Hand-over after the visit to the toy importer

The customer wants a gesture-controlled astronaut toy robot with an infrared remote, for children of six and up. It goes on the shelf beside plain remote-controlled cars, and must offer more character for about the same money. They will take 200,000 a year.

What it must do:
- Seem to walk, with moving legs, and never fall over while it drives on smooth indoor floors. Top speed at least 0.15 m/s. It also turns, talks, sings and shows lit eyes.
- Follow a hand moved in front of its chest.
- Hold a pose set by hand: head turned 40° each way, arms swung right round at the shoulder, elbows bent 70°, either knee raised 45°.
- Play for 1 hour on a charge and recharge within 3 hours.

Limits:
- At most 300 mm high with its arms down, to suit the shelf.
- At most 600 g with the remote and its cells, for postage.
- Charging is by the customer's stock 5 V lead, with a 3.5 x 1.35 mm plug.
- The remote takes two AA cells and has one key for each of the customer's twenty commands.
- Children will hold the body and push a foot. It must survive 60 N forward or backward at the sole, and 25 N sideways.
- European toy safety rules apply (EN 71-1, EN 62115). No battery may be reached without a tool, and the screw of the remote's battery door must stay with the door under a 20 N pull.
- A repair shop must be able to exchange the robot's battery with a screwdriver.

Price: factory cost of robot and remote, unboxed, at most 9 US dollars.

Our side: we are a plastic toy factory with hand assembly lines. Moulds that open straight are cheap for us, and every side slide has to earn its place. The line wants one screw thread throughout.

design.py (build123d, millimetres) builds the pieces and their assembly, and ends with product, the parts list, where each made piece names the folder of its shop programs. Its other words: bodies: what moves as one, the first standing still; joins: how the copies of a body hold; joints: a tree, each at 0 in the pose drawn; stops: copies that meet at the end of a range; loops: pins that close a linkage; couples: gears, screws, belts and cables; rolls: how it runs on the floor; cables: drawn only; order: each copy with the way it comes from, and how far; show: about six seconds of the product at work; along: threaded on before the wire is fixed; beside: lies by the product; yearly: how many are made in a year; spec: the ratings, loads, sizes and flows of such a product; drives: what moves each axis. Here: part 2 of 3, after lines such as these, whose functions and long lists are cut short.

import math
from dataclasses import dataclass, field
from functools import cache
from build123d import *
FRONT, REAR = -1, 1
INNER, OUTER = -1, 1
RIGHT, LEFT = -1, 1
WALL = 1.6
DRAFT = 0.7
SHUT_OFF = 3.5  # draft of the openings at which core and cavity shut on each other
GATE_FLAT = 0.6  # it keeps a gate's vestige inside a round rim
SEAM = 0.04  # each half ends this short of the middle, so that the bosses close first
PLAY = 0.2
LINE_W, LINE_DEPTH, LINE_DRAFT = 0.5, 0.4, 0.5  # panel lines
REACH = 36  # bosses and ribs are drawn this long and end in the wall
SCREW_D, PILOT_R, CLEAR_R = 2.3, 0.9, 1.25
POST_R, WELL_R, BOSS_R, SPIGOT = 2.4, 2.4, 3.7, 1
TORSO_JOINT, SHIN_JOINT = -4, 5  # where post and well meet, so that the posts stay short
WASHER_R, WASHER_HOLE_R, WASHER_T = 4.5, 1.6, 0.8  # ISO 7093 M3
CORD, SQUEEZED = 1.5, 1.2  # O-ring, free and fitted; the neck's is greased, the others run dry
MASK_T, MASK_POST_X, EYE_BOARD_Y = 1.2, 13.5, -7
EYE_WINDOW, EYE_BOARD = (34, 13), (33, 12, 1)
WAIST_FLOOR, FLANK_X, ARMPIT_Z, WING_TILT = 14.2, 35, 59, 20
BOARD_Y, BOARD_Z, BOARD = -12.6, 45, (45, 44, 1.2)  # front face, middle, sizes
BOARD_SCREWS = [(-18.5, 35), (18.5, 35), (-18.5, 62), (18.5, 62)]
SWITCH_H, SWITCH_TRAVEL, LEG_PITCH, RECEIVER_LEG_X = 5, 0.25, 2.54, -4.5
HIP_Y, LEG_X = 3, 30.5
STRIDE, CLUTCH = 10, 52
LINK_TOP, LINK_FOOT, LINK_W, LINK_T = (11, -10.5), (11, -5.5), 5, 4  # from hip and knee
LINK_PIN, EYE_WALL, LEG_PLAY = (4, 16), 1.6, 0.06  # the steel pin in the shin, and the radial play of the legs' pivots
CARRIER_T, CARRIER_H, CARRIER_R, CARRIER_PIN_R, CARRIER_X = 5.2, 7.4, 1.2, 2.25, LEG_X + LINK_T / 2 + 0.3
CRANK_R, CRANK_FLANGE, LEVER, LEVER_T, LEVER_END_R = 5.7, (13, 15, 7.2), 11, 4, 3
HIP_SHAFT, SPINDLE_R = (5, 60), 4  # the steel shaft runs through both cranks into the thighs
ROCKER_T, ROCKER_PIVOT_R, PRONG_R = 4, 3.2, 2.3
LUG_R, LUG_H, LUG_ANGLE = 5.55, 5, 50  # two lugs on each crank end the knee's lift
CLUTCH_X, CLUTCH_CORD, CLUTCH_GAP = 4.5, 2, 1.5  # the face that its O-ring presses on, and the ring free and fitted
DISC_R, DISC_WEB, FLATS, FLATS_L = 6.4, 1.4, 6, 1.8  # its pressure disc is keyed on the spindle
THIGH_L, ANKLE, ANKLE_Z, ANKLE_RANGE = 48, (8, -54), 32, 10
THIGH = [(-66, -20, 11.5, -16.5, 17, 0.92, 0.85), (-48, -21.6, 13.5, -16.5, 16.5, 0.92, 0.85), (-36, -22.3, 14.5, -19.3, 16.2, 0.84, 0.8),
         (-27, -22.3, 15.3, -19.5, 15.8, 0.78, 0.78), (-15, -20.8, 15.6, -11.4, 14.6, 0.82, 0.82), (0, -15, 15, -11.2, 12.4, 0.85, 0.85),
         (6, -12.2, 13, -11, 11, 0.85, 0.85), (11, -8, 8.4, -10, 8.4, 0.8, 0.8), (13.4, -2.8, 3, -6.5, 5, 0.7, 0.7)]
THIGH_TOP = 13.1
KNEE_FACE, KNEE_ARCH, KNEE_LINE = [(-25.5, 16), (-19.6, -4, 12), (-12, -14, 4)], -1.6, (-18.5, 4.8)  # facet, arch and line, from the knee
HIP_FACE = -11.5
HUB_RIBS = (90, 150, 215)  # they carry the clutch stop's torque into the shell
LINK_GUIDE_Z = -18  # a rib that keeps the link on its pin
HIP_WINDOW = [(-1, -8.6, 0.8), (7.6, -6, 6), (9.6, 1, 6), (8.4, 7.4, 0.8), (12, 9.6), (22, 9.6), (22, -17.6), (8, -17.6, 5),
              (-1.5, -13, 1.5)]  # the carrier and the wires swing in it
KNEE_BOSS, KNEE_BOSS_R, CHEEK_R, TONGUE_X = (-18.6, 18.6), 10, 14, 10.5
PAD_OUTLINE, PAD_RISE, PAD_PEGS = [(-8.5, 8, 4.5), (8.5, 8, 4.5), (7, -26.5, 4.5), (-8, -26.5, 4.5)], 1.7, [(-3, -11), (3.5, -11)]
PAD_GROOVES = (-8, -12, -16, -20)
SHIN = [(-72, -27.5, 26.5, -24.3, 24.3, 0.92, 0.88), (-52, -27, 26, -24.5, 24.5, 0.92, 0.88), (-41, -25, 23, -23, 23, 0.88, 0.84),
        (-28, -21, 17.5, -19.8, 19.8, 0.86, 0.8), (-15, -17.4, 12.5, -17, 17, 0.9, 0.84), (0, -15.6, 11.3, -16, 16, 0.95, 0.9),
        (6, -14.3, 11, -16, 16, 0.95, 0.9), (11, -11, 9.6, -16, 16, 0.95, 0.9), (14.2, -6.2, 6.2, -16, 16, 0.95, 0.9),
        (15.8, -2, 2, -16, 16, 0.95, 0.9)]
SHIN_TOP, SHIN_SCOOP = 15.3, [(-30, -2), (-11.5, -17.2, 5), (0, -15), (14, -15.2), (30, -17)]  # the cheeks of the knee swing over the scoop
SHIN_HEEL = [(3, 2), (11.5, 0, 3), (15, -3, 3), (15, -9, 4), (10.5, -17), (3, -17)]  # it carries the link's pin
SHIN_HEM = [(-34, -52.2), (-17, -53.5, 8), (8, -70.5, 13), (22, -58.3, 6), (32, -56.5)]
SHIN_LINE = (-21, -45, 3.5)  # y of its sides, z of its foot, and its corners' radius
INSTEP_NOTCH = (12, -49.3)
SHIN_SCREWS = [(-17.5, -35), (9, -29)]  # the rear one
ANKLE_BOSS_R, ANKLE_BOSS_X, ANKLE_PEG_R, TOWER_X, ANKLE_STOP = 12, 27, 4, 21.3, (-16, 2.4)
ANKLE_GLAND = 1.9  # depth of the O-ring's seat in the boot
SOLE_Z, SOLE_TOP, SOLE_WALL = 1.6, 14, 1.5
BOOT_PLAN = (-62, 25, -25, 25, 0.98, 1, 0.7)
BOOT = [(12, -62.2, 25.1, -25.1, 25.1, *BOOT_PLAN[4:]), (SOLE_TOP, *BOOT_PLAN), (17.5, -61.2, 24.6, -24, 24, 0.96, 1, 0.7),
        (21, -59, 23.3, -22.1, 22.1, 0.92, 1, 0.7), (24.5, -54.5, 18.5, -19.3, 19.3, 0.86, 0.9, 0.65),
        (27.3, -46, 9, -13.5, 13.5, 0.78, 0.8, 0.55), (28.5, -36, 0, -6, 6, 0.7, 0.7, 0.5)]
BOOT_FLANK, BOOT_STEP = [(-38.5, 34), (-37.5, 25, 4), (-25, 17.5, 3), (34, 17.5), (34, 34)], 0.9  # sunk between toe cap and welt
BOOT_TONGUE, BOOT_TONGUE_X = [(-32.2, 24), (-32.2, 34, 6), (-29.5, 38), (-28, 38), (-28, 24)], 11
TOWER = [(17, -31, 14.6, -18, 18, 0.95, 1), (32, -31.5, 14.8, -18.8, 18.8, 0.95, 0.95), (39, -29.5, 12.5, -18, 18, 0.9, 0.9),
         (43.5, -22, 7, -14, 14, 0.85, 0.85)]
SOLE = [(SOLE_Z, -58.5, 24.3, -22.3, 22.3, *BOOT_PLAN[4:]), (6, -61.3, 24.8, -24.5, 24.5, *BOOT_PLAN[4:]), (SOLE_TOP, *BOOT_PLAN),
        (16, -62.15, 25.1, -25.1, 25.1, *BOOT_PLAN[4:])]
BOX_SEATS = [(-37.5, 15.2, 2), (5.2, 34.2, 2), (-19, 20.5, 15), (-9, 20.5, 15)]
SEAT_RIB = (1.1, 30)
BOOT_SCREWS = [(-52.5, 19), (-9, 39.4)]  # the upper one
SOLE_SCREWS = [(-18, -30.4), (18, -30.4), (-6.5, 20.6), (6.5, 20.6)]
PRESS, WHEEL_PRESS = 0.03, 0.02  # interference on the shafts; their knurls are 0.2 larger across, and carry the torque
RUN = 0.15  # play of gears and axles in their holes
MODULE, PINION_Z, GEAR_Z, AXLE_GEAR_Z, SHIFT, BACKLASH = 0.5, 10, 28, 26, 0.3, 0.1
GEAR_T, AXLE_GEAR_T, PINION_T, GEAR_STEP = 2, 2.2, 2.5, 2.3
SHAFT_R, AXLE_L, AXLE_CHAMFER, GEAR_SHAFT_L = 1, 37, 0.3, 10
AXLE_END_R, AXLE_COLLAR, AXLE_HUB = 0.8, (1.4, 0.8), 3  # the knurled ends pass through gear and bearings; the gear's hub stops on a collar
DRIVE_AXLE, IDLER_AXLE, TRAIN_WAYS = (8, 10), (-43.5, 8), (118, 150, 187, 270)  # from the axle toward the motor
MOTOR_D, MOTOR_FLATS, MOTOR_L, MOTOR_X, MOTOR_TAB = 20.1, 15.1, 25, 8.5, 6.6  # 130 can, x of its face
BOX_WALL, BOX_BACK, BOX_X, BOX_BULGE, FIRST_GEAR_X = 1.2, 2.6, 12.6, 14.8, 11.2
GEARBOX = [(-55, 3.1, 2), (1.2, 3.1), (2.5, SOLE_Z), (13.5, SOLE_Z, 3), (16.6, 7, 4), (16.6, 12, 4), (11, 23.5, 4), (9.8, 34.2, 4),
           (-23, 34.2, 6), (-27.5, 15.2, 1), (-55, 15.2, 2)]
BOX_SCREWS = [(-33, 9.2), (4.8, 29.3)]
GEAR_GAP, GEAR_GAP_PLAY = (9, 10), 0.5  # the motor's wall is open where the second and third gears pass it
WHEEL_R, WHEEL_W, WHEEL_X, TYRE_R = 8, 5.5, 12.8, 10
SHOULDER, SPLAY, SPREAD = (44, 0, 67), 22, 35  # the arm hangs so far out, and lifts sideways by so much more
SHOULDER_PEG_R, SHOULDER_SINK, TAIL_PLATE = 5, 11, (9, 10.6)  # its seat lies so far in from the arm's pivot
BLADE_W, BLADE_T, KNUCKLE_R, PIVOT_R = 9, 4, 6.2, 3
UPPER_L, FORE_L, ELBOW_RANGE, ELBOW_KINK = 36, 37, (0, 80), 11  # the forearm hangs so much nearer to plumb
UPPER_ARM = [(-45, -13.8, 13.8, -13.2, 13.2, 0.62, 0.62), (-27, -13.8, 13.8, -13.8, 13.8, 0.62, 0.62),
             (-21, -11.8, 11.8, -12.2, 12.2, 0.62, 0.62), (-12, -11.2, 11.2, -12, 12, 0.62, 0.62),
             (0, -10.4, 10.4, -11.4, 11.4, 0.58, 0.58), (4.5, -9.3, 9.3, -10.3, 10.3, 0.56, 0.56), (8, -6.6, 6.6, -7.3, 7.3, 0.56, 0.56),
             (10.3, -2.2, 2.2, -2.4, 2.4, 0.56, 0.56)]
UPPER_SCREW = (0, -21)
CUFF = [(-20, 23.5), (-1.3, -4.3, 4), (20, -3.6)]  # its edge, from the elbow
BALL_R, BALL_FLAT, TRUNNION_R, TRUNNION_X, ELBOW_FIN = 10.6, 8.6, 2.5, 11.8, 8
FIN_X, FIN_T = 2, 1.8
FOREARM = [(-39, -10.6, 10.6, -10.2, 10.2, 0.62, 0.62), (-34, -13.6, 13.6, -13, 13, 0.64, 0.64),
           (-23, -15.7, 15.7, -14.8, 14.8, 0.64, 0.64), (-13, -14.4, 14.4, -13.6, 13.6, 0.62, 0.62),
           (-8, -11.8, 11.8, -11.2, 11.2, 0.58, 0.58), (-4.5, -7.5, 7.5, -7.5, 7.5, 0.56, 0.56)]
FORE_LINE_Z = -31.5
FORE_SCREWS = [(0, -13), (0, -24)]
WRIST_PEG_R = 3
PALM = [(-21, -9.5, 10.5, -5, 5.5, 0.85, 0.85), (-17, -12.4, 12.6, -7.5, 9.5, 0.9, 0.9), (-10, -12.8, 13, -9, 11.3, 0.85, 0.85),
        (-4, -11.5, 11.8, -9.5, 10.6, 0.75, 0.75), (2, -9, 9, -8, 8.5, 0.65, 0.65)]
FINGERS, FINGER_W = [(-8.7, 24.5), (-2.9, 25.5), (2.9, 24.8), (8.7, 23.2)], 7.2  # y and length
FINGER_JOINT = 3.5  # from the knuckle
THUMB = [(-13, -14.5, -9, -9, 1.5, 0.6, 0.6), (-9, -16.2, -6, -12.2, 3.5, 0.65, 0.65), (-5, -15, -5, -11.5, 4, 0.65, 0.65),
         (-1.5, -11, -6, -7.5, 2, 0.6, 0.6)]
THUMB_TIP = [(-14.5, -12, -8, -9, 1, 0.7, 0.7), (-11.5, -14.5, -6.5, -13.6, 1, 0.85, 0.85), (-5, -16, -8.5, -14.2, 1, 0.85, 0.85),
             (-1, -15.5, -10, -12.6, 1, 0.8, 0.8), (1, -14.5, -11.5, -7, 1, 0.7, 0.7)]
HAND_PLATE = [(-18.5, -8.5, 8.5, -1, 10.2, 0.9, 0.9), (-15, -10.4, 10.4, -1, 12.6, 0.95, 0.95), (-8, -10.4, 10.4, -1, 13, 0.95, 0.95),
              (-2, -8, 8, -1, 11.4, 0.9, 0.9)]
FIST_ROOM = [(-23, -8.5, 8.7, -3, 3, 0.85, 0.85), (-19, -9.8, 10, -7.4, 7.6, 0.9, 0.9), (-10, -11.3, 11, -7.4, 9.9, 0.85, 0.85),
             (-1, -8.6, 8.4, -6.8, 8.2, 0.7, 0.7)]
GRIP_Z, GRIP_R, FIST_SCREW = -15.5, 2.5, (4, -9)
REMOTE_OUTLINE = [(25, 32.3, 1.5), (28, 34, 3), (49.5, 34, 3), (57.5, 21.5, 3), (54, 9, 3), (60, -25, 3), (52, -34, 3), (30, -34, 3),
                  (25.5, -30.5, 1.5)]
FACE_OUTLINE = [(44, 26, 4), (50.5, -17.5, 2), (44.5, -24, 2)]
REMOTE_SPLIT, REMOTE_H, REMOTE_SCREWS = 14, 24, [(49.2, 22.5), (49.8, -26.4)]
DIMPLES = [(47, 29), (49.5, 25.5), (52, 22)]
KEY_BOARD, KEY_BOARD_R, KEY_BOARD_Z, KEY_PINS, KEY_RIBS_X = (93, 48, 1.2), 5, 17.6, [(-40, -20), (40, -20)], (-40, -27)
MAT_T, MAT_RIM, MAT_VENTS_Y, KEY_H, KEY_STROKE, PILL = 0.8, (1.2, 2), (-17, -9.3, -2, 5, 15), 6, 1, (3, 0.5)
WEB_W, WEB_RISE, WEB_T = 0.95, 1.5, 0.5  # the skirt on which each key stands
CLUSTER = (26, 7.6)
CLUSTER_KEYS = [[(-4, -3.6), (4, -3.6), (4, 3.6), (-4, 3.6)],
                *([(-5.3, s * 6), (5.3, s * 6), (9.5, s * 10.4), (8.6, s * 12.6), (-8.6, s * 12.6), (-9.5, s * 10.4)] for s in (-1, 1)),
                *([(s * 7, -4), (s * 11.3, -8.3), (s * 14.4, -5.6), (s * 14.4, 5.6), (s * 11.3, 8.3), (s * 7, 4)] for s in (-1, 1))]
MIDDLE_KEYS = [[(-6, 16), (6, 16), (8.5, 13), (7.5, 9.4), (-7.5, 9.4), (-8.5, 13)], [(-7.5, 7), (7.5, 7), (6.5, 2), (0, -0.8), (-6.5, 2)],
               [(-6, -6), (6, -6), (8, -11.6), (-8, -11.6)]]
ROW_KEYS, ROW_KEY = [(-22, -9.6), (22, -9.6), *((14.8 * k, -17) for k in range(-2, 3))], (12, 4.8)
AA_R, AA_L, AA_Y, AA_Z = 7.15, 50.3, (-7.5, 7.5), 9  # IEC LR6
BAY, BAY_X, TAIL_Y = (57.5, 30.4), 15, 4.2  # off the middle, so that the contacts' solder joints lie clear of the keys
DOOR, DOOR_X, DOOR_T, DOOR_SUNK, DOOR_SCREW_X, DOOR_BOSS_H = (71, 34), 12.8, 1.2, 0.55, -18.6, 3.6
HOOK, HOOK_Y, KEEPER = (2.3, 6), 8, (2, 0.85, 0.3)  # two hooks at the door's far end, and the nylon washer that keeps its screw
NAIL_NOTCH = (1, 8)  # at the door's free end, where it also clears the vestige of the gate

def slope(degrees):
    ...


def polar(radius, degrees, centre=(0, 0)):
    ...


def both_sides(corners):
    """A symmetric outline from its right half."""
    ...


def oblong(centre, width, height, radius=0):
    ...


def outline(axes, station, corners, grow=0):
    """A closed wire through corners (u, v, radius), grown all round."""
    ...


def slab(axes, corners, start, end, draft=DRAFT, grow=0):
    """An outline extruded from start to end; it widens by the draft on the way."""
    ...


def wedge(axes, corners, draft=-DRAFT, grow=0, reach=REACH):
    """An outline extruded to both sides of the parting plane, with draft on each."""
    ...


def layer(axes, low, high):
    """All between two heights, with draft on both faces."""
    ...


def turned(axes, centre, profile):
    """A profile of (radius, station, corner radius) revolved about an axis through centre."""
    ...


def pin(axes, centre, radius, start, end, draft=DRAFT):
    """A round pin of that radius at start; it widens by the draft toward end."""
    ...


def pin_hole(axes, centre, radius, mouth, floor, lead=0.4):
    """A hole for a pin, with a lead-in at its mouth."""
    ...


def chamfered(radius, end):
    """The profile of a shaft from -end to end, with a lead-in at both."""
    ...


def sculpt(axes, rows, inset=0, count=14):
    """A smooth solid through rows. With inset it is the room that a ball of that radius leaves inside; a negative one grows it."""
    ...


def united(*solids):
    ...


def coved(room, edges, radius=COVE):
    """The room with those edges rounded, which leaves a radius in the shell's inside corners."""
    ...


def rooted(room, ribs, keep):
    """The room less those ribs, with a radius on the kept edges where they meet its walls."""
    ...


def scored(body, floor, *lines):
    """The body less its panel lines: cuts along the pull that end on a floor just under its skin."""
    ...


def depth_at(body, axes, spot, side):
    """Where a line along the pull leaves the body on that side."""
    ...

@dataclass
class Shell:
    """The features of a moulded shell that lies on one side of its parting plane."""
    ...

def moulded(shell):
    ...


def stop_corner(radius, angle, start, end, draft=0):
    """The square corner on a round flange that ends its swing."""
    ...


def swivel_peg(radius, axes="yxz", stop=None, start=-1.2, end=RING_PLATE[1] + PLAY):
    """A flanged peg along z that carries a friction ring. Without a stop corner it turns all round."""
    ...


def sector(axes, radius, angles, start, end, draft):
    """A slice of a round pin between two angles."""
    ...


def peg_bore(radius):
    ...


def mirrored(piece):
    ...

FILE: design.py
def make_hip_crank():
    """Along z: hub, lever, flange, journal, the clutch's lugs, and the thigh's spindle with two flats. The lever points to -y."""
    inside, outside, radius = CRANK_FLANGE
    shoulder, step = LEG_X + HIP_FACE, LEG_X + CLUTCH_X + CLUTCH_GAP
    end, bore, deep = step + FLATS_L, HIP_SHAFT[0] / 2, HIP_SHAFT[1] / 2 + 0.3
    neck, root = LEVER_END_R - 0.4, bore + 1.8
    with BuildPart() as hub:
        add(turned("zxy", (0, 0), [(0, 0.1), (root, 0.1), (root + 0.15, inside), (radius - 0.05, inside), (radius - 0.05, outside),
                                   (CRANK_R, outside), (CRANK_R - 0.04, shoulder), (SPINDLE_R + 0.15, shoulder),
                                   (SPINDLE_R - 0.02, end - 0.4), (SPINDLE_R - 0.4, end), (0, end)]))
        add(stop_corner(radius, 90, inside, outside))
        add(stop_corner(radius, 90, inside - LEVER_T, inside) & slab("zxy", oblong((0, 6), 20, 12), 0, outside, 0))
        add(slab("zxy", [(-2.4, root + 0.5, 0.4), (2.4, root + 0.5, 0.4), (0, root + 3.5, 0.6)], inside, inside - LEVER_T - 1, 2),
            mode=Mode.SUBTRACT)  # cores out the stop
        for middle in (90, 270):
            add(sector("zxy", LUG_R, (middle - LUG_ANGLE / 2, middle + LUG_ANGLE / 2), shoulder + LUG_H, shoulder - 0.5, DRAFT))
        with BuildSketch(Plane.XY.offset(inside)):
            with Locations((0, -LEVER)):
                Circle(LEVER_END_R)
            Polygon(*both_sides([(neck, -LEVER), (neck, ROCKER_T / 2 + 0.4 - LEVER), (root, -3), (root, 0)]), align=None)
        extrude(amount=-LEVER_T)
        with Locations((0, 0, step)), GridLocations(FLATS + 2, 0, 2, 1):
            Box(2, 8, 4, align=(Align.CENTER, Align.CENTER, Align.MIN), mode=Mode.SUBTRACT)
        add(turned("zxy", (0, 0), [(0, 0), (bore + 0.7, 0), (bore + 0.3, 0.5), (bore + 0.03, deep), (0, deep)]), mode=Mode.SUBTRACT)
        add(pin("zxy", (0, 0), PILOT_R - 0.06, deep + 0.8, end + 1, 0.6), mode=Mode.SUBTRACT)
    return hub.part


def make_clutch_disc():
    """It squeezes the clutch's O-ring. The flats take the ring's drag, which would else undo the screw."""
    with BuildPart() as disc:
        add(pin("zxy", (0, 0), DISC_R, 0, FLATS_L + DISC_WEB, -1))
        with BuildSketch():
            Circle(SPINDLE_R)
            Rectangle(FLATS + 0.15, 8, mode=Mode.INTERSECT)
        extrude(amount=FLATS_L, mode=Mode.SUBTRACT)
        Hole(CLEAR_R)
        add(slab("zxy", oblong((DISC_R, 0), 2 * GATE_FLAT, 2 * DISC_R), 0, FLATS_L + DISC_WEB + 1, 1), mode=Mode.SUBTRACT)  # for the gate
    return disc.part


def make_rocker():
    """A see-saw whose forks hold the ends of both levers; the prongs are round, so that they roll."""
    x, reach = CRANK_FLANGE[0] - LEVER_T / 2, LEVER_END_R + PRONG_R + 0.1
    throat, jaw = x - LEVER_T / 2 - 0.8, LEVER_END_R + 0.6
    quarter = [(throat, jaw, 0.8), (x, jaw), (x + 1, reach + PRONG_R - 0.25), (throat - 0.5, reach + 4, 2), (2, ROCKER_PIVOT_R + 3.2, 2)]
    with BuildPart() as rocker:
        with BuildSketch():
            add(Face(outline("zxy", 0, both_sides([*((c[0], -c[1], *c[2:]) for c in quarter[::-1]), *quarter]))))
            with GridLocations(2 * x, 2 * reach, 2, 2):
                Circle(PRONG_R)
            Circle(ROCKER_PIVOT_R + 0.15, mode=Mode.SUBTRACT)
        extrude(amount=ROCKER_T)
    return rocker.part


def make_leg_link():
    """From the carrier to the shin, 11 behind hip and knee; it buckles at 830 N. The play of the loop lets the body lean 2 degrees."""
    length = THIGH_L + LINK_TOP[1] - LINK_FOOT[1]
    with BuildPart() as link:
        add(wedge("zxy", oblong((0, -length / 2), LINK_W, length), -1, reach=LINK_T / 2))
        for eye, bore in (((0, 0), CARRIER_PIN_R), ((0, -length), LINK_PIN[0] / 2)):
            rim = bore + EYE_WALL
            add(turned("zxy", eye, [(0, -LINK_T / 2), (rim - 0.05, -LINK_T / 2), (rim, 0), (rim - 0.05, LINK_T / 2), (0, LINK_T / 2)]))
            add(pin("zxy", eye, bore + LEG_PLAY, -LINK_T, LINK_T, 0), mode=Mode.SUBTRACT)
    return link.part


# Legs: the left one is drawn, the right one is its mirror image

KNEE = (0, -THIGH_L)


def ring_boss(centre, radius, face, root):
    """A round boss with a dished face."""
    s = math.copysign(1, face)
    return turned("xyz", centre,
                  [(0, root), (radius + 0.6, root), (radius - 1, face, 0.9), (radius - 3.4, face, 0.6), (radius - 4.2, face - s * 1.1, 0.6),
                   (0, face - s * 1.1)])


@cache
def thigh_loft(inset=0):
    return sculpt("zyx", THIGH, inset, 24)


@cache
def thigh_skin():
    hem, face = -THIGH_L - CHEEK_R, [(y, z - THIGH_L, *radius) for y, z, *radius in KNEE_FACE]
    cheeks = [(face[0][0], THIGH_TOP), *face, (CHEEK_R, hem, CHEEK_R - 0.5), (CHEEK_R, -THIGH_L + 15), (30, -THIGH_L + 22), (30, THIGH_TOP)]
    line = wedge("xyz", oblong((KNEE_LINE[0] - 4, KNEE_LINE[1] - THIGH_L), 8, LINE_W), LINE_DRAFT, reach=20)
    bosses = [ring_boss(KNEE, KNEE_BOSS_R, x, x * 0.7) for x in KNEE_BOSS]
    outside = united(scored(thigh_loft(), thigh_loft(LINE_DEPTH), line) & wedge("xyz", cheeks), *bosses,
                     pin("xyz", (0, 0), LUG_R + 1.85, HIP_FACE, HIP_FACE + 3, 20))
    return outside, thigh_loft(WALL) & wedge("xyz", cheeks, grow=-WALL)


def thigh(side):
    half = Shell("xyz", side, *thigh_skin())
    half.screws([KNEE], INNER)
    half.ribs.append(pin("xyz", KNEE, BOSS_R + 1.2, side * (TONGUE_X + PLAY), side * REACH))  # the tongue runs between these
    if side == OUTER:
        half.ribs.append(pin("xyz", KNEE, BOSS_R, 0.1, REACH))
    # The knee is open in front, underneath and behind
    gap = TONGUE_X + 0.4
    for top, rise, radius, start, end in ((KNEE_ARCH, 1.5, 3, -26, -9), (-7, 1, 1, -10, 7), (17.5, 1, 3, 6, 20)):
        flanks = [(gap, -70), (gap - 0.2, top - rise - THIGH_L, radius)]
        half.notches.append(slab("yxz", [*flanks, (0, top - THIGH_L, 12), *both_sides(flanks)[2:]], start, end, 0))
    # The link lies in a slot down the back
    half.notches.append(slab("xyz", [(9, -35), (20, -35), (20, 10), (9, 10)], side * (LINK_T / 2 + 0.4), -side, 2))
    half.ribs.append(pin("xyz", (0, 0), SPINDLE_R + WALL, 0, side * REACH))
    if side == INNER:
        half.ribs.append(pin("xyz", (0, 0), LUG_R + 1.75, HIP_FACE + LUG_H + WALL, -REACH))
        for angle in HUB_RIBS:
            half.plate(oblong((18.5, 0), 27, 1), Rot(angle, 0, 0), -2)
        half.windows.append(slab("xyz", HIP_WINDOW, -1, -REACH))
        half.windows.append(pin("xyz", (0, 0), SPINDLE_R + 0.1, 1, HIP_FACE - 1, 0.55))
        for first in (-LUG_ANGLE / 2, 180 - LUG_ANGLE / 2):  # the crank's lugs swing in these as the knee is lifted
            half.windows.append(sector("xyz", LUG_R + PLAY, (first - 0.2, first + LUG_ANGLE + CLUTCH + 0.2), HIP_FACE + LUG_H + PLAY,
                                       HIP_FACE - 2, DRAFT))
    else:
        half.ribs.append(pin("xyz", (0, 0), DISC_R + WALL, CLUTCH_X - WALL, REACH))
        half.plate(oblong((8, LINK_GUIDE_Z), 20, 1.1), start=LINK_T / 2 + 0.4)
        half.windows.append(turned("xyz", (0, 0),
                                   [(0, -1), (SPINDLE_R + 0.1, -1), (SPINDLE_R + 0.15, CLUTCH_X), (DISC_R + 0.3, CLUTCH_X),
                                    (DISC_R + 0.5, 18), (0, 18)]))
        half.windows += [pin("xyz", spot, 1.25, 11, 18, 0) for spot in PAD_PEGS]
    return half


@cache
def make_left_thigh_inner():
    return moulded(thigh(INNER))


@cache
def make_left_thigh_outer():
    return moulded(thigh(OUTER))


def make_right_thigh_inner():
    return mirrored(make_left_thigh_inner())


def make_right_thigh_outer():
    return mirrored(make_left_thigh_outer())


def thigh_pad():
    pegs = [pin("xyz", spot, 1.2, 11.5, depth_at(thigh_loft(), "xyz", spot, OUTER) + 0.8, 0) for spot in PAD_PEGS]
    pad = Shell("xyz", OUTER, (thigh_loft(-PAD_RISE) & slab("xyz", PAD_OUTLINE, 17.5, 6, 12, grow=-0.8)).fuse(*pegs), thigh_loft(-0.1),
                parting=5, ribs=pegs)
    pad.windows.append(pin("xyz", (0, 0), WELL_R, 12, 18, 2))  # over the hip's screw
    for z in PAD_GROOVES:
        pad.windows.append(slab("xyz", oblong((2.5, z), 9, 1.1, 0.5), depth_at(thigh_loft(), "xyz", (1, z), OUTER) + 1.15, 19, 10))
    return pad


@cache
def make_left_thigh_pad():
    return moulded(thigh_pad())


def make_right_thigh_pad():
    return mirrored(make_left_thigh_pad())


@cache
def shin_skin():
    def body(inset, hem):
        scoops = [slab("xyz", [*SHIN_SCOOP, (30, 20), (-30, 20)], s * (TONGUE_X - inset), s * 30, 2, inset) for s in (-1, 1)]
        heel = wedge("xyz", SHIN_HEEL, grow=-inset, reach=TONGUE_X - 0.3 - inset)
        leg = (sculpt("zyx", SHIN, inset, 26) & wedge("xyz", [(-34, SHIN_TOP), *hem, (32, SHIN_TOP)], grow=-inset)).cut(*scoops)
        if inset:
            cheeks = leg.faces().filter_by(Axis.X).edges()
            leg = coved(leg, [e for e in cheeks if e.bounding_box().max.Z > 0])
        return leg.fuse(heel)

    bosses = [ring_boss(ANKLE, ANKLE_BOSS_R, s * ANKLE_BOSS_X, s * 16) for s in (-1, 1)]
    hollows = [pin("xyz", ANKLE, ANKLE_BOSS_R - 2.2, s * (ANKLE_BOSS_X - 2.8), s * 14, 5) for s in (-1, 1)]
    y, z, radius = SHIN_LINE
    line = wedge("xyz", [(-30, z), (y, z, radius), (y + 0.6, z + 5), (y + 0.6 - LINE_W, z + 5), (y - LINE_W, z + LINE_W, radius - LINE_W),
                         (-30, z + LINE_W)], LINE_DRAFT, reach=24)
    outside = scored(body(0, SHIN_HEM), sculpt("zyx", SHIN, LINE_DEPTH, 26), line).fuse(*bosses)
    above_end = wedge("xyz", oblong((0, SHIN[0][0] + WALL + 0.2 + 50), 100, 100), -SHUT_OFF)  # the room ends below the hem
    return outside, (body(WALL, [(-34, -80), (32, -80)]) & above_end).fuse(*hollows)


def shin(side):
    half = Shell("xyz", side, *shin_skin())
    half.screws(SHIN_SCREWS, INNER, SHIN_JOINT)
    bearing = BOSS_R + TONGUE_X * slope(DRAFT) + LEG_PLAY  # of the knee, on the thigh's bosses
    half.windows.append(pin("xyz", (0, 0), bearing, side * 7, side * 12, 0))
    # A slot for link and wires
    slot = [(-0.5, 20), (1.5, 7), (6, -1), (6, -10.5), (18, -10.5), (18, 20)]
    half.room = half.room.fuse(slab("xyz", slot, side * 5, -side, SHUT_OFF))
    wide, top = INSTEP_NOTCH
    flank = [(wide + 1.5, -56), (wide, top, 1.5)]
    arch = slab("yxz", [*flank, (0, top + wide * slope(SHUT_OFF)), *both_sides(flank)[2:]], -33, -21, 0)
    half.notches.append(arch & wedge("xyz", oblong((-17, -40.5), 30, 30), -SHUT_OFF))
    face = side * (LINK_T / 2 + PLAY)
    half.ribs.append(pin("xyz", LINK_FOOT, LINK_PIN[0] / 2 + EYE_WALL, face, side * REACH))
    half.notches.append(pin_hole("xyz", LINK_FOOT, LINK_PIN[0] / 2 + 0.02, face, side * (LINK_PIN[1] / 2 + 0.1)))
    stop = ANKLE[0] + ANKLE_STOP[0], ANKLE[1]  # a hollow pin in a slot of the boot ends the ankle's swing
    half.ribs.append(pin("xyz", stop, ANKLE_STOP[1] - 0.04, side * (TOWER_X - 4.5), side * REACH, 0.6))
    half.notches.append(pin("xyz", stop, 1, side * TOWER_X, side * 16))
    tip, seat = TOWER_X - 4.2, TOWER_X + PLAY
    peg = [(0, tip), (ANKLE_PEG_R - 0.5, tip), (ANKLE_PEG_R - 0.04, tip + 0.5), (ANKLE_PEG_R, seat), (ANKLE_PEG_R + 1.6, seat),
           (ANKLE_PEG_R + 1.8, REACH), (0, REACH)]
    half.ribs.append(turned("xyz", ANKLE, [(r, side * x) for r, x in peg]))
    half.notches.append(pin("xyz", ANKLE, ANKLE_PEG_R - 1.4, side * (ANKLE_BOSS_X - 2.8), side * 16))
    return half


@cache
def make_left_shin_inner():
    return moulded(shin(INNER))


@cache
def make_left_shin_outer():
    return moulded(shin(OUTER))


def make_right_shin_inner():
    return mirrored(make_left_shin_inner())


def make_right_shin_outer():
    return mirrored(make_left_shin_outer())


@cache
def boot_skin():
    def upper(inset):
        """The foot, with a step behind its toe cap, and the tower that reaches into the shin."""
        deep, floor = [(8, *BOOT[0][1:]), *BOOT], 0 if inset else SOLE_TOP
        sunk = sculpt("zyx", deep, inset + BOOT_STEP, 22) & layer("xyz", 0, BOOT[-1][0] - 0.3 - inset - BOOT_STEP)
        vamp = scored(sculpt("zyx", deep, inset, 22), sunk, wedge("xyz", BOOT_FLANK, DRAFT, inset))
        tower = sculpt("zyx", TOWER, inset) & layer("xyz", 0, TOWER[-1][0] - 0.3 - inset)
        return tower.fuse(vamp & layer("xyz", floor, BOOT[-1][0] - 0.3 - inset))

    hubs = [pin("xyz", (0, ANKLE_Z), ANKLE_PEG_R + 2.7, s * TOWER_X, s * 16, 10) for s in (-1, 1)]
    return upper(0).fuse(*hubs, wedge("xyz", BOOT_TONGUE, reach=BOOT_TONGUE_X)), upper(WALL)


def boot(side):
    half = Shell("xyz", side, *boot_skin())
    half.screws(BOOT_SCREWS, INNER)
    if side == INNER:  # a web ties the toe's well to the cap
        half.plate(oblong(polar(BOSS_R, 125, BOOT_SCREWS[0]), 6.4, 6))
    bore, seat, floor = ANKLE_PEG_R + 0.1, ANKLE_PEG_R + SQUEEZED, TOWER_X - ANKLE_GLAND
    gland = [(0, 15), (bore, 15), (bore, floor), (seat, floor), (seat, TOWER_X - 0.35), (seat + 0.6, TOWER_X + 0.35), (0, TOWER_X + 0.35)]
    half.windows.append(turned("xyz", (0, ANKLE_Z), [(r, side * x) for r, x in gland]))
    reach, radius = ANKLE_STOP
    ends = [polar(-reach, 180 + s * ANKLE_RANGE, (0, ANKLE_Z)) for s in (-1, 1)]
    slot = oblong(((ends[0][0] + reach) / 2, ANKLE_Z), 2 * radius + 0.8, abs(ends[0][1] - ends[1][1]) + 2 * radius, radius - 0.1)
    half.windows.append(slab("xyz", slot, side * 16, side * 23))
    half.notches.append(slab("xyz", oblong((1, 43), 6, 6), side * 3, -side, 2))  # for the wires
    for y, z, x in BOX_SEATS:
        half.plate(oblong((y, z + 0.08 + SEAT_RIB[1] / 2), *SEAT_RIB), start=side * x)
    for x, y in SOLE_SCREWS:
        if x * side > 0:
            half.plate(oblong((y + 0.7, SOLE_TOP + 3.3), 6, 7.4, 0.8), start=x - side * 2.4)
            half.cross_holes.append(pin("zxy", (x, y), PILOT_R, SOLE_TOP + 6, SOLE_TOP - 1, 0))
    return half


@cache
def make_left_boot_inner():
    return moulded(boot(INNER))


@cache
def make_left_boot_outer():
    return moulded(boot(OUTER))


def make_right_boot_inner():
    return mirrored(make_left_boot_inner())


def make_right_boot_outer():
    return mirrored(make_left_boot_outer())


def sole():
    # A tray under the boot
    seam = slab("zxy", oblong((0, BOOT_PLAN[0]), LINE_W - 0.2, 6), SOLE_TOP + 1, 0, LINE_DRAFT)  # it carries the boot's seam down the toe
    tray = Shell("zxy", -1, scored(sculpt("zyx", SOLE, 0, 8), sculpt("zyx", SOLE, LINE_DEPTH, 8), seam), sculpt("zyx", SOLE, SOLE_WALL, 8),
                 parting=SOLE_TOP, gap=0)
    for spot in SOLE_SCREWS:
        tray.well(spot, SOLE_TOP + SEAM, 0)
    for (y, z), radius in ((DRIVE_AXLE, TYRE_R), (IDLER_AXLE, WHEEL_R)):
        chord = 2 * math.sqrt((radius + 0.6) ** 2 - (z - SOLE_Z - SOLE_WALL) ** 2)
        tray.windows += [slab("zxy", oblong((s * (WHEEL_X + WHEEL_W / 2), y), WHEEL_W + 1.4, chord, 0.8), SOLE_Z + SOLE_WALL + 0.5, 0, 1)
                         for s in (-1, 1)]
    belly = [(BOX_BACK - 0.1, GEARBOX[1][0] - 0.1), (BOX_X + 1, GEARBOX[1][0] - 0.1), (BOX_X + 1, 14.6), (BOX_BACK - 0.1, 14.6)]
    tray.windows.append(slab("zxy", belly, SOLE_Z + SOLE_WALL + 0.5, 0, 1))  # the gearbox is keyed in this window and between two ribs
    tray.ribs += [slab("zxy", oblong((x, -31), 1.3, 6), 6, SOLE_Z + 0.5) for x in (BOX_BACK - 0.75, BOX_X + 0.75)]
    return tray


def make_sole():
    return moulded(sole())


# Arms: the left one is drawn

def make_shoulder_hub():
    """A hollow peg along z that turns in the torso, and a blade on which the arm lifts sideways."""
    end, knuckle = TAIL_PLATE[1] + PLAY, (0, -SHOULDER_SINK)
    with BuildPart() as hub:
        add(swivel_peg(SHOULDER_PEG_R, "xyz", start=-0.2, end=end))
        add(wedge("xyz", oblong((0, 0.5 - SHOULDER_SINK / 2), BLADE_W, SHOULDER_SINK + 1), reach=BLADE_T / 2))
        add(turned("xyz", knuckle,
                   [(0, -BLADE_T / 2), (KNUCKLE_R - 0.03, -BLADE_T / 2), (KNUCKLE_R, 0), (KNUCKLE_R - 0.03, BLADE_T / 2),
                    (0, BLADE_T / 2)]))
        add([pin("xyz", knuckle, PIVOT_R + 0.1, -BLADE_T, BLADE_T, 0), hub_bore(end + 1)], mode=Mode.SUBTRACT)
    return hub.part


def hub_bore(end):
    return pin("zxy", (0, 0), SHOULDER_PEG_R - 1.9, 1.8, end, 1)


def elbow_seat(hand=LEFT):
    return Pos(0, 0, -UPPER_L) * Rot(0, hand * ELBOW_KINK, 0)


@cache
def upper_arm_skin():
    top = UPPER_ARM[-1][0] - 0.3
    cuff = wedge("xyz", [(-20, 70), *CUFF, (20, 70)], 0).moved(elbow_seat())
    room = sculpt("zxy", [(-51, *UPPER_ARM[0][1:]), *UPPER_ARM], WALL, 20) & layer("yxz", -60, top - WALL)
    return sculpt("zxy", UPPER_ARM, 0, 24) & layer("yxz", -60, top) & cuff, room

def upper_arm(side):
    half = Shell("yxz", side, *upper_arm_skin())
    half.screws([UPPER_SCREW], REAR)
    face = -BLADE_T / 2 if side == FRONT else BLADE_T / 2 + SQUEEZED  # an O-ring presses the hub's blade on the front face
    pocket = pin("yxz", (0, 0), KNUCKLE_R + 0.3, face, -side * 0.5)
    slot = []
    for way, lift in ((1, 0), (-1, SPREAD)):  # the slot's ends, each backed by a rib, stop the blade
        slant = WING_TILT + SPLAY + lift
        root = polar(BLADE_W / 2, 180 - slant + way * 90)
        slot += [root, polar(15, 180 - slant, root)][::way]
        half.plate(oblong((-9, -way * (BLADE_W / 2 + 0.5)), 8.4, 2.4), Rot(0, slant, 0))
    pocket = pocket.fuse(slab("yxz", slot, side * (BLADE_T / 2 + 0.3), -side * 0.5) - pin("yxz", (0, 0), KNUCKLE_R - 1, -5, 5, 0))
    if side == FRONT:
        half.post((0, 0), BLADE_T / 2 + SQUEEZED + SPIGOT, PIVOT_R - 0.08)
        half.ribs.append(pin("yxz", (0, 0), PIVOT_R + 1.3, face, -REACH))
        pocket -= pin("yxz", (0, 0), PIVOT_R + 0.6, -5, 5, 0)
    else:
        half.well((0, 0), face, post=PIVOT_R)
    half.notches.append(pocket)
    for s in (-1, 1):  # cheeks of the elbow, with blind sockets
        half.plate(oblong((s * (BALL_FLAT + SQUEEZED + 3.5), -1), 7, 12), elbow_seat())
        half.notches.append(pin("xyz", (0, 0), TRUNNION_R + 0.1, s * BALL_FLAT, s * (TRUNNION_X + 0.3), 0).moved(elbow_seat()))
    half.plate(oblong((0, BALL_R + 1.8), 34, 1.2), elbow_seat())  # closes the cuff
    if side == REAR:  # two fins end the elbow's swing both ways
        for x in (-FIN_X, FIN_X):
            half.plate(oblong((x, ELBOW_FIN + 2), FIN_T, 4), elbow_seat())
    return half


@cache
def make_left_upper_arm_front():
    return moulded(upper_arm(FRONT))


@cache
def make_left_upper_arm_rear():
    return moulded(upper_arm(REAR))


def make_right_upper_arm_front():
    return mirrored(make_left_upper_arm_front())


def make_right_upper_arm_rear():
    return mirrored(make_left_upper_arm_rear())


WRIST_SEAT = Pos(0, 0, -FORE_L)


def elbow_ball(inset):
    radius, flat = BALL_R - inset, BALL_FLAT - inset
    rim = math.sqrt(radius ** 2 - flat ** 2)
    with BuildPart() as ball:
        with BuildSketch():
            with BuildLine():
                ThreePointArc((-flat, rim), (0, radius), (flat, rim))
                Polyline((flat, rim), (flat + 0.1, 0), (-flat - 0.1, 0), (-flat, rim))
            make_face()
        revolve(axis=Axis.X)
    return ball.part


@cache
def forearm_skin():
    trunnions = turned("xyz", (0, 0), chamfered(TRUNNION_R, TRUNNION_X))
    line = wedge("yxz", oblong((0, FORE_LINE_Z), 40, LINE_W), LINE_DRAFT, reach=18)
    sleeve = scored(sculpt("zxy", FOREARM), sculpt("zxy", FOREARM, LINE_DEPTH), line)
    outside = united(sleeve & layer("yxz", -FORE_L, -4.8), elbow_ball(0), trunnions)
    return outside, (sculpt("zxy", FOREARM, WALL) & layer("yxz", WALL - FORE_L - 0.3, -6.4)).fuse(elbow_ball(WALL))


def forearm(side):
    half = Shell("yxz", side, *forearm_skin())
    half.screws(FORE_SCREWS, REAR)
    half.swivel(WRIST_SEAT, WRIST_PEG_R, (-18, 18))
    wide = 2 * FIN_X + FIN_T + 0.8
    if side == REAR:  # a slot for the upper arm's fins, whose floor stops the straight arm
        half.plate(oblong((0, ELBOW_FIN - 0.4), 14, 3.2))
        half.windows.append(slab("yxz", oblong((0, ELBOW_FIN + 2.5), wide, 5), -0.5, 9))
    else:  # its end stops the bent arm
        end = 90 + ELBOW_RANGE[1]
        swept = slab("xyz", [(1, 5), (1, 13), polar(14, end - 25), polar(13, end), polar(5, end)], -5, 5, 0)
        half.notches.append(swept & wedge("yxz", oblong((0, 0), wide + 0.2, 40), -1, reach=15))
    return half


def make_forearm_front():
    return moulded(forearm(FRONT))


def make_forearm_rear():
    return moulded(forearm(REAR))


def finger(y, length):
    """A curled finger, lofted across its width, with a crease at its middle joint."""
    def body(inset):
        rows = [(y + k * FINGER_W / 2, -length + d + inset, -10.5 - d, -11 + d + inset, 10.8 - d, 0.78, 0.7)
                for k, d in ((-1, 2.6), (-0.65, 0.7), (0, 0), (0.65, 0.7), (1, 2.6))]
        return sculpt("yzx", rows, 0, 7)

    return scored(body(0), body(LINE_DEPTH), slab("xyz", oblong((y, FINGER_JOINT - length), FINGER_W + 2, LINE_W), -4, -13, 3))


@cache
def fist_skin():
    fingers = united(*(finger(*f) for f in FINGERS)) & wedge("xyz", oblong((0, -18), 24.2, 30), -3)
    thumb = sculpt("zyx", THUMB, 0, 9), sculpt("yzx", THUMB_TIP, 0, 9)
    plate = sculpt("zyx", HAND_PLATE, 0, 7) & wedge("xyz", oblong((0, -10.3), 30, 15.6), -3)
    outside = united(sculpt("zyx", PALM) & layer("xyz", -20.5, -PLAY), fingers, *thumb, plate, swivel_peg(WRIST_PEG_R, "xyz"))
    return outside, sculpt("zyx", FIST_ROOM, 0, 10) & layer("xyz", -21.2, -PLAY - WALL) & slab("xyz", oblong((0, -10), 40, 40), -20, 8.7, 0)


def fist(side):
    half = Shell("xyz", side, *fist_skin())
    half.screws([FIST_SCREW], INNER)
    half.notches += [peg_bore(WRIST_PEG_R), pin("yxz", (0, GRIP_Z), GRIP_R, -8, -18, 4)]
    if side == INNER:  # cores out the thumb
        half.notches.append(slab("xyz", oblong((-9, -11), 4.6, 3, 1.3), -11.2, 0, 3))
    return half


@cache
def make_left_fist_palm():
    return moulded(fist(INNER))


@cache
def make_left_fist_back():
    return moulded(fist(OUTER))


def make_right_fist_palm():
    return mirrored(make_left_fist_palm())


def make_right_fist_back():
    return mirrored(make_left_fist_back())


# Foot drive
# 28/10 three times and 26/10 give 57:1. The 20 mm tyres run 0.22 m/s on the flat, and slip at 8 mN m, long before the motor stalls.

AXES = [DRIVE_AXLE]  # axle, third, second and first gear, motor
for teeth, way in zip((AXLE_GEAR_Z, GEAR_Z, GEAR_Z, GEAR_Z), TRAIN_WAYS):
    AXES.append(polar(MODULE * (teeth + PINION_Z) / 2, way, AXES[-1]))
MOTOR_AT = AXES[-1]
GEAR_X = [FIRST_GEAR_X - k * GEAR_STEP for k in (3, 2, 1, 0)]  # the inner faces of the large wheels
AXLE_GEAR_X = GEAR_X[0] + GEAR_T - AXLE_GEAR_T
SHAFT_SUNK = 5.7  # a shaft begins this far behind its wheel


def toothed(teeth, shift):
    """The face of a 20 degree involute gear, with a tooth on +x."""
    pitch, pressure = MODULE * teeth / 2, math.radians(20)
    base, root, tip = pitch * math.cos(pressure), pitch + MODULE * (shift - 1.25), pitch + MODULE * (shift + 1)
    involute = lambda a: math.tan(a) - a
    thick = (MODULE * (math.pi / 2 + 2 * shift * math.tan(pressure)) - BACKLASH / 2) / (2 * pitch)
    half = lambda r: math.degrees(thick + involute(pressure) - involute(math.acos(min(base / r, 1))))
    radii, edges = (root, (root + tip) / 2, tip), []
    for k in range(teeth):
        middle = 360 * k / teeth
        edges += [Edge.make_three_point_arc(*(polar(r, middle - half(r)) for r in radii)),
                  Edge.make_line(polar(tip, middle - half(tip)), polar(tip, middle + half(tip))),
                  Edge.make_three_point_arc(*(polar(r, middle + half(r)) for r in radii[::-1])),
                  Edge.make_line(polar(root, middle + half(root)), polar(root, middle + 360 / teeth - half(root)))]
    return Face(Wire(edges))


def make_pinion():
    with BuildPart() as pinion:
        extrude(toothed(PINION_Z, SHIFT), 3, (0, 0, 1))
        Hole(SHAFT_R - PRESS / 2)  # pressed on the knurl of the motor's shaft
    return pinion.part


def make_gear():
    with BuildPart() as gear:
        extrude(toothed(GEAR_Z, -SHIFT), GEAR_T, (0, 0, 1))
        extrude(toothed(PINION_Z, SHIFT), PINION_T, (0, 0, -1))
        Hole(SHAFT_R + RUN / 2)
    return gear.part


def make_axle_gear():
    with BuildPart() as gear:
        extrude(toothed(AXLE_GEAR_Z, -SHIFT), AXLE_GEAR_T, (0, 0, 1))
        add(pin("zxy", (0, 0), 2, -AXLE_HUB, 0.5))
        add(pin_hole("zxy", (0, 0), SHAFT_R - PRESS / 2, -AXLE_HUB, AXLE_GEAR_T + 1, 0.2), mode=Mode.SUBTRACT)  # pressed on the knurl
    return gear.part


def axle_profile():
    """A cone at each thinner end stops the wheel."""
    end, step, stop = AXLE_L / 2, WHEEL_X + AXLE_CHAMFER, AXLE_GEAR_X - AXLE_HUB
    radius, width = AXLE_COLLAR
    half = [(SHAFT_R, step - SHAFT_R + AXLE_END_R), (AXLE_END_R, step), (AXLE_END_R, end - AXLE_CHAMFER), (AXLE_END_R - AXLE_CHAMFER, end),
            (0, end)]
    return [*((r, -z) for r, z in half[::-1]), (SHAFT_R, stop - width), (radius, stop - width), (radius, stop), (SHAFT_R, stop), *half]


def make_axle():
    with BuildPart() as axle:
        add(turned("zxy", (0, 0), axle_profile()))
    return axle.part


def make_wheel():
    """Slightly crowned, so that a tyre stays in the middle."""
    edge, bore = WHEEL_W / 2, AXLE_END_R - WHEEL_PRESS / 2
    half = [(bore, edge - AXLE_CHAMFER), (bore + AXLE_CHAMFER, edge), (2.2, edge), (2.3, 0.6), (WHEEL_R - 1.4, 0.6), (WHEEL_R - 1.3, edge),
            (WHEEL_R - 0.1, edge, 0.4)]
    with BuildPart() as wheel:
        add(turned("zxy", (0, 0), [*half, (WHEEL_R, 0), *((c[0], -c[1], *c[2:]) for c in half[::-1])]))
    return wheel.part


def make_tyre():
    with BuildPart() as tyre:
        with BuildSketch():
            Circle(TYRE_R)
            Circle(WHEEL_R - 0.2, mode=Mode.SUBTRACT)  # stretched on
        extrude(amount=WHEEL_W / 2 - 0.15, both=True)
        fillet(tyre.edges().filter_by(GeomType.CIRCLE).group_by(SortBy.RADIUS)[-1], 0.7)
    return tyre.part


def can(start, end, grow, draft):
    """The section of the 130 motor, grown all round."""
    flats = slab("xyz", oblong(MOTOR_AT, 30, MOTOR_FLATS), start, end, draft, grow)
    return pin("xyz", MOTOR_AT, MOTOR_D / 2 + grow, start, end, draft) & flats


def gearbox_case():
    floor, end = BOX_BACK + BOX_WALL, MOTOR_X - MOTOR_L - 0.1
    tubes = [pin("xyz", axle, 3.2, -BOX_X, floor - 0.5) for axle in (DRIVE_AXLE, IDLER_AXLE)]
    pips = [pin("xyz", at, 2.1, x - SHAFT_SUNK - 1.1, floor - 0.5) for at, x in zip(AXES[1:3], GEAR_X[1:3])]
    outside = united(slab("xyz", GEARBOX, MOTOR_X + 1, BOX_BACK, -DRAFT), can(end - BOX_WALL, floor - 0.5, BOX_WALL - 0.24, 0.55), *tubes,
                     *pips)
    case = Shell("xyz", -1, outside, slab("xyz", GEARBOX, MOTOR_X + 2, floor, -DRAFT, -BOX_WALL), parting=MOTOR_X, gap=0)
    for spot in BOX_SCREWS:
        case.post(spot, MOTOR_X + SPIGOT)
    gap = oblong((MOTOR_AT[0] + MOTOR_D / 2, MOTOR_AT[1] + GEAR_GAP[1] / 2), *GEAR_GAP)
    case.ribs.append(can(MOTOR_X, floor - 0.5, 1.11, 0.55) - slab("xyz", gap, GEAR_X[2] - PINION_T - GEAR_GAP_PLAY, MOTOR_X + 1))
    flat = MOTOR_AT[1] - MOTOR_FLATS / 2  # the pinion's load presses the can on two ribs, which make up for the pocket's draft
    rails = [slab("xyz", oblong((MOTOR_AT[0] + s * 4.5, flat - 0.52), 0.8, 1), end - 1, MOTOR_X + 2, 0) for s in (-1, 1)]
    case.notches.append(can(end, MOTOR_X + 1, 0.06, 0.52).cut(*rails))
    case.windows.append(slab("xyz", oblong(MOTOR_AT, 2 * MOTOR_TAB + 2.4, 6.4, 2), end + 0.5, end - 2))  # for bearing and terminals
    for at, x in zip(AXES[1:4], GEAR_X[1:]):
        case.ribs.append(pin("xyz", at, 1.95, x - PINION_T - 0.2, floor - 0.5))
        case.notches.append(pin_hole("xyz", at, SHAFT_R + 0.02, x - PINION_T - 0.2, x - SHAFT_SUNK - 0.1, 0.3))
    # The first shaft lies too near the motor for a wall
    case.notches.append(slab("xyz", oblong((MOTOR_AT[0], AXES[3][1] - 1.5), 1.4, 2.4), GEAR_X[3] - SHAFT_SUNK, MOTOR_X + 1))
    for axle in (DRIVE_AXLE, IDLER_AXLE):
        case.notches += [pin("xyz", axle, 2.1, 2.8 - BOX_X, floor + 0.5), pin("xyz", axle, SHAFT_R, 2.4 - BOX_X, 3 - BOX_X, 45)]
        case.windows.append(pin("xyz", axle, SHAFT_R + RUN / 2, 3 - BOX_X, -BOX_X - 1, 0))
    return case


def gearbox_lid():
    floor = BOX_X - BOX_WALL
    first = lambda grow, top: united(pin("xyz", AXES[3], 7.75 + grow, top, floor - 1, 1), pin("xyz", MOTOR_AT, 4 + grow, top, floor - 1, 1))
    pips = [pin("xyz", at, 2.1, x - SHAFT_SUNK + GEAR_SHAFT_L + 1.1, floor + 0.5) for at, x in zip(AXES[2:4], GEAR_X[2:])]
    outside = united(slab("xyz", GEARBOX, MOTOR_X - 1, BOX_X, -DRAFT), first(BOX_WALL, BOX_BULGE), *pips)
    lid = Shell("xyz", 1, outside, slab("xyz", GEARBOX, MOTOR_X - 2, floor, -DRAFT, -BOX_WALL).fuse(first(0, BOX_BULGE - BOX_WALL)),
                parting=MOTOR_X, gap=0)
    for spot in BOX_SCREWS:
        lid.well(spot, MOTOR_X)
    # They hold the motor's face
    lid.ribs += [slab("xyz", oblong((MOTOR_AT[0] + s * 6.2, MOTOR_AT[1] - 2.5), 1.1, 5), MOTOR_X, floor + 0.5) for s in (-1, 1)]
    lid.windows.append(pin("xyz", MOTOR_AT, SHAFT_R + 0.5, floor, BOX_BULGE + 1, 0))
    for at, x in zip(AXES[1:4], GEAR_X[1:]):
        lid.ribs.append(pin("xyz", at, 1.9, x + GEAR_T + 0.15, x + GEAR_T + 3.5, 0))
        lid.notches.append(pin_hole("xyz", at, SHAFT_R + 0.02, x + GEAR_T + 0.15, x - SHAFT_SUNK + GEAR_SHAFT_L + 0.1, 0.3))
    for axle in (DRIVE_AXLE, IDLER_AXLE):
        lid.ribs.append(pin("xyz", axle, 2.3, floor - 1.3, floor + 0.5))
        lid.notches.append(pin("xyz", axle, SHAFT_R, floor - 0.85, floor - 1.5, 45))
        lid.windows.append(pin("xyz", axle, SHAFT_R + RUN / 2, floor - 2, BOX_X + 1, 0))
    return lid


def make_gearbox_case():
    return moulded(gearbox_case())


def make_gearbox_lid():
    return moulded(gearbox_lid())


# Remote

KEYS = [*([(s * CLUSTER[0] + x, CLUSTER[1] + y, 1) for x, y in key] for s in (-1, 1) for key in CLUSTER_KEYS),
        *([(x, y, 1) for x, y in key] for key in MIDDLE_KEYS), *(oblong(at, *ROW_KEY, 1) for at in ROW_KEYS)]
MAT_Z = KEY_BOARD_Z + KEY_BOARD[2]
FACE_Z = MAT_Z + MAT_RIM[1]
KEY_SPOTS = [tuple(sum(corner[i] for corner in key) / len(key) for i in (0, 1)) for key in KEYS]
DOOR_END = DOOR_X + DOOR[0] / 2
REMOTE_SPOTS = both_sides(REMOTE_SCREWS)
CONTACT_X = BAY[0] / 2 - 0.25
CONTACT_TAILS = [*((BAY_X + CONTACT_X, y + TAIL_Y) for y in AA_Y), (BAY_X - CONTACT_X, -TAIL_Y)]
LAMP_Y, LAMP_LEG_Y = 25.5, 21


def remote_skin(levels):
    return Solid.make_loft([outline("zxy", z, both_sides(REMOTE_OUTLINE), -inset) for z, inset in levels], ruled=True)


def lamp_notch():
    return pin("yxz", (0, REMOTE_SPLIT), 2.6, 28, 35, 0)


def remote_top():
    low, face = REMOTE_SPLIT - 1, both_sides(FACE_OUTLINE)
    room = remote_skin([(low - 1, WALL), (REMOTE_H - WALL, WALL + 0.3)])
    top = Shell("zxy", 1, remote_skin([(low, 0), (REMOTE_H - 1.5, 0.25), (REMOTE_H, 1.6)]), coved(room, room.edges().group_by(Axis.Z)[-1]),
                REMOTE_SPLIT)
    top.screws(REMOTE_SPOTS, -1, REMOTE_SPLIT)
    # They locate the face
    top.ribs += [slab("zxy", oblong((s * 30, y), 16, 1.1), FACE_Z + 0.2, REMOTE_H - 1) for s in (-1, 1)
                 for y in (face[0][1] + 2.2, face[2][1] - 2.2)]
    top.ribs += [slab("zxy", [(s * x, y) for x, y in ((47.3, 15), (48.4, 15.2), (50.7, 0.2), (49.6, 0))], FACE_Z + 0.2, REMOTE_H - 1)
                 for s in (-1, 1)]
    top.notches.append(lamp_notch())
    top.windows.append(slab("zxy", face, REMOTE_H - WALL - 0.3, REMOTE_H + 1, 20, -0.1))
    top.windows += [pin("zxy", spot, 0.7, REMOTE_H - 0.45, REMOTE_H + 0.5, 25) for spot in both_sides(DIMPLES)]
    return top


def remote_bottom():
    high, ledge, seat = REMOTE_SPLIT + 1, DOOR_SUNK + DOOR_T, DOOR_SUNK + DOOR_BOSS_H
    outside = remote_skin([(0, 1.9), (1.5, 0.4), (high, 0)])
    cells, door, spot = oblong((BAY_X, 0), *BAY, 1), oblong((DOOR_X, 0), *DOOR, 3), (DOOR_SCREW_X, 0)
    # The board lies on the bay's roof, two ribs and two pins
    ribs = [slab("zxy", oblong((x, 0), 1, 30), KEY_BOARD_Z, 0.5) for x in KEY_RIBS_X]
    props = [slab("zxy", cells, KEY_BOARD_Z, 0.5, grow=1.3), *ribs,
             *(turned("zxy", at, [(0, 0.5), (2.1, 0.5), (1.9, KEY_BOARD_Z), (1.2, KEY_BOARD_Z), (1.15, FACE_Z - 0.4), (0, FACE_Z - 0.4)])
               for at in KEY_PINS)]
    room, bay = remote_skin([(WALL, WALL + 0.5), (high + 1, WALL)]), slab("zxy", cells, KEY_BOARD_Z - 1.3, 0, 0.55)
    room = rooted(coved(room, room.edges().group_by(Axis.Z)[0]), ribs, lambda e: e.center().Z < 2 * WALL)
    bottom = Shell("zxy", -1, united(outside, *props), room, REMOTE_SPLIT, ribs=props)
    bottom.screws(REMOTE_SPOTS, -1, REMOTE_SPLIT)
    bottom.notches.append(lamp_notch())
    nail = oblong((DOOR_X - DOOR[0] / 2, 0), 2 * NAIL_NOTCH[0], NAIL_NOTCH[1], 0.8)
    bottom.ribs += [*(slab("zxy", recess, ledge + 1.4, 0.5, grow=1.4) for recess in (door, nail)),
                    turned("zxy", spot,
                           [(0, 0.5), (5.1, 0.5), (5, seat + 1.8), (POST_R + 0.1, seat + 1.8), (POST_R, seat + 8), (0, seat + 8)])]
    keeper, floor = KEEPER[0] + 0.1, seat + KEEPER[2] + 0.05
    bottom.windows += [slab("zxy", door, ledge, -1, 1, 0.15), slab("zxy", nail, ledge, -1, 10),
                       coved(bay, bay.edges().group_by(Axis.Z)[-1]),
                       turned("zxy", spot, [(0, 0), (BOSS_R + 0.2, 0), (BOSS_R + 0.1, seat), (keeper, seat), (keeper, floor),
                                            (PILOT_R + 0.03, floor), (PILOT_R - 0.03, seat + 6.6), (0, seat + 6.6)])]
    bottom.notches += [slab("zxy", oblong((DOOR_END, s * HOOK_Y), 2 * HOOK[0] + 1, HOOK[1] + 0.5), WALL, ledge + 2) for s in (-1, 1)]
    bottom.windows += [slab("zxy", oblong((x - math.copysign(0.32, x), y), 1.1, 2.4), KEY_BOARD_Z + 0.5, KEY_BOARD_Z - 2, 0)
                       for x, y in CONTACT_TAILS]
    return bottom


def make_remote_top():
    return moulded(remote_top())


def make_remote_bottom():
    return moulded(remote_bottom())


def make_remote_face():
    with BuildPart() as face:
        add(slab("zxy", both_sides(FACE_OUTLINE), 0, WALL, 0, 1.5))
        add([slab("zxy", key, -1, WALL + 1, 0, 0.3) for key in KEYS], mode=Mode.SUBTRACT)
    return face.part


def make_key_mat():
    """In silicone of 35 Shore A a key's skirt buckles at about 2 N, and the carbon pill under it then bridges two pads of the board."""
    sheet, top, slant = oblong((0, 0), *KEY_BOARD[:2], KEY_BOARD_R), MAT_T + WEB_RISE, WEB_W / WEB_RISE
    roof = top - WEB_T / 2
    under = lambda z: (z, (top - z) * slant - WEB_T * math.hypot(1, slant))
    stepped = lambda key, *levels: Solid.make_loft([outline("zxy", z, key, grow) for z, grow in levels], ruled=True)
    with BuildPart() as mat:
        add(slab("zxy", sheet, 0, MAT_RIM[1], 0))
        add(slab("zxy", sheet, MAT_T, MAT_RIM[1] + 1, 0, -MAT_RIM[0]), mode=Mode.SUBTRACT)  # the face presses on the rim that is left
        add([stepped(key, (MAT_T, WEB_W), (top, 0), (KEY_H, -0.14)) for key in KEYS])
        foot = under(MAT_T / 2)
        add([stepped(key, (-1, foot[1]), foot, under(roof)) for key in KEYS], mode=Mode.SUBTRACT)
        add([pin("zxy", spot, PILL[0] / 2, KEY_STROKE + PILL[1], roof + 0.5, 0) for spot in KEY_SPOTS])
        add([slab("zxy", oblong((0, y), KEY_BOARD[0] + 2, 1), -1, 0.25, 0) for y in MAT_VENTS_Y], mode=Mode.SUBTRACT)  # for the air
        with Locations(*KEY_PINS):
            Hole(1.25)
        with Locations(*CONTACT_TAILS):  # windows over the solder joints
            Hole(1.7)
        add(slab("zxy", oblong((0, LAMP_LEG_Y), LEG_PITCH + 3, 2.8, 1), -1, MAT_T + 0.5, 0), mode=Mode.SUBTRACT)
    return mat.part


def make_battery_door():
    """It hooks in at one end. Its screw stays with it: a nylon washer behind the boss grips the root of the thread."""
    hook = [(DOOR_END - 2.4, DOOR_T - 0.05), (DOOR_END + HOOK[0], DOOR_T - 0.05), (DOOR_END + HOOK[0], 2 * DOOR_T - 0.4),
            (DOOR_END + HOOK[0] - 0.5, 2 * DOOR_T - 0.05), (DOOR_END - 1.2, 2 * DOOR_T - 0.05)]
    with BuildPart() as door:
        with BuildSketch(), Locations((DOOR_X, 0)):
            RectangleRounded(*DOOR, 3)
        extrude(amount=DOOR_T)
        add([slab("yxz", hook, s * HOOK_Y - HOOK[1] / 2, s * HOOK_Y + HOOK[1] / 2, 0) for s in (-1, 1)])
        add(pin("zxy", (DOOR_SCREW_X, 0), BOSS_R - 0.1, DOOR_BOSS_H, 0.8))
        add(turned("zxy", (DOOR_SCREW_X, 0), [(0, -1), (WELL_R + 0.05, -1), (WELL_R, 2.2), (CLEAR_R, 2.2), (CLEAR_R, 4), (0, 4)]),
            mode=Mode.SUBTRACT)
    return door.part


# Bare boards

def board(size, radius, holes):
    with BuildPart() as laminate:
        with BuildSketch():
            RectangleRounded(*size[:2], radius)
            for spot, diameter in holes:
                with Locations(spot):
                    Circle(diameter / 2, mode=Mode.SUBTRACT)
        extrude(amount=size[2])
    return laminate.part


MAIN_HOLES = [((x, z - BOARD_Z), 2.5) for x, z in BOARD_SCREWS]
EYE_HOLES = [((s * MASK_POST_X, 0), 2.5) for s in (-1, 1)]
KEY_HOLES = [(spot, 2.5) for spot in KEY_PINS]


def make_main_board():
    return board(BOARD, 3, MAIN_HOLES)


def make_eye_board():
    return board(EYE_BOARD, 1, EYE_HOLES)


def make_remote_board():
    return board(KEY_BOARD, KEY_BOARD_R, KEY_HOLES + [(spot, 1.7) for spot in CONTACT_TAILS])


# Bought parts

UPRIGHT = Align.CENTER, Align.CENTER, Align.MIN
HANGING = Align.CENTER, Align.CENTER, Align.MAX


def make_screw(length):
    with BuildPart() as screw:
        add(turned("zxy", (0, 0), [(0, -length), (0.25, -length), (SCREW_D / 2, 1.84 - length), (SCREW_D / 2, 0), (2.2, 0), (2.2, 1.1),
                                   (1.45, 1.9), (0, 1.9)]))
        with Locations((0, 0, 1.9)):  # cross recess
            Box(2.2, 0.5, 1.8, mode=Mode.SUBTRACT)
            Box(0.5, 2.2, 1.8, mode=Mode.SUBTRACT)
    return screw.part


def make_washer():
    with BuildPart() as washer:
        Cylinder(WASHER_R, WASHER_T, align=UPRIGHT)
        Hole(WASHER_HOLE_R)
    return washer.part


def make_keeper():
    with BuildPart() as keeper:
        Cylinder(KEEPER[0], KEEPER[2], align=UPRIGHT)
        Hole(KEEPER[1])
    return keeper.part


def make_pill():
    with BuildPart() as pill:
        Cylinder(PILL[0] / 2, PILL[1], align=UPRIGHT)
    return pill.part


def make_ring(bore, cord=CORD):
    with BuildPart() as ring:
        Torus((bore + cord) / 2, cord / 2)
    return ring.part


def make_dowel(diameter, length):
    with BuildPart() as dowel:
        Cylinder(diameter / 2, length, align=UPRIGHT)
        chamfer(dowel.edges().filter_by(GeomType.CIRCLE), diameter / 10)
    return dowel.part


def make_motor():
    with BuildPart() as motor:
        for grow, top, length in ((0, 0, MOTOR_L - 5), (-1, 5 - MOTOR_L, 5)):  # can and end cap
            with BuildSketch(Plane.XY.offset(top)):
                Circle((MOTOR_D + grow) / 2)
                Rectangle(MOTOR_D + 1, MOTOR_FLATS + grow, mode=Mode.INTERSECT)
            extrude(amount=-length)
        fillet(motor.faces().sort_by(Axis.Z)[-1].edges(), 0.9)
        Cylinder(3.05, 1.6, align=UPRIGHT)
        Cylinder(SHAFT_R + 0.02, 5.2, mode=Mode.SUBTRACT)
        with Locations((0, 0, -MOTOR_L)):
            Cylinder(3.05, 1.5, align=HANGING)
            with GridLocations(2 * MOTOR_TAB, 0, 2, 1):  # terminals
                Box(0.4, 2, 3, align=HANGING)
    return motor.part


def make_motor_shaft():
    with BuildPart() as shaft:
        with Locations((0, 0, -2.5)):
            Cylinder(SHAFT_R, 11.5, align=UPRIGHT)
        chamfer(shaft.edges().group_by(Axis.Z)[-1], 0.2)
    return shaft.part
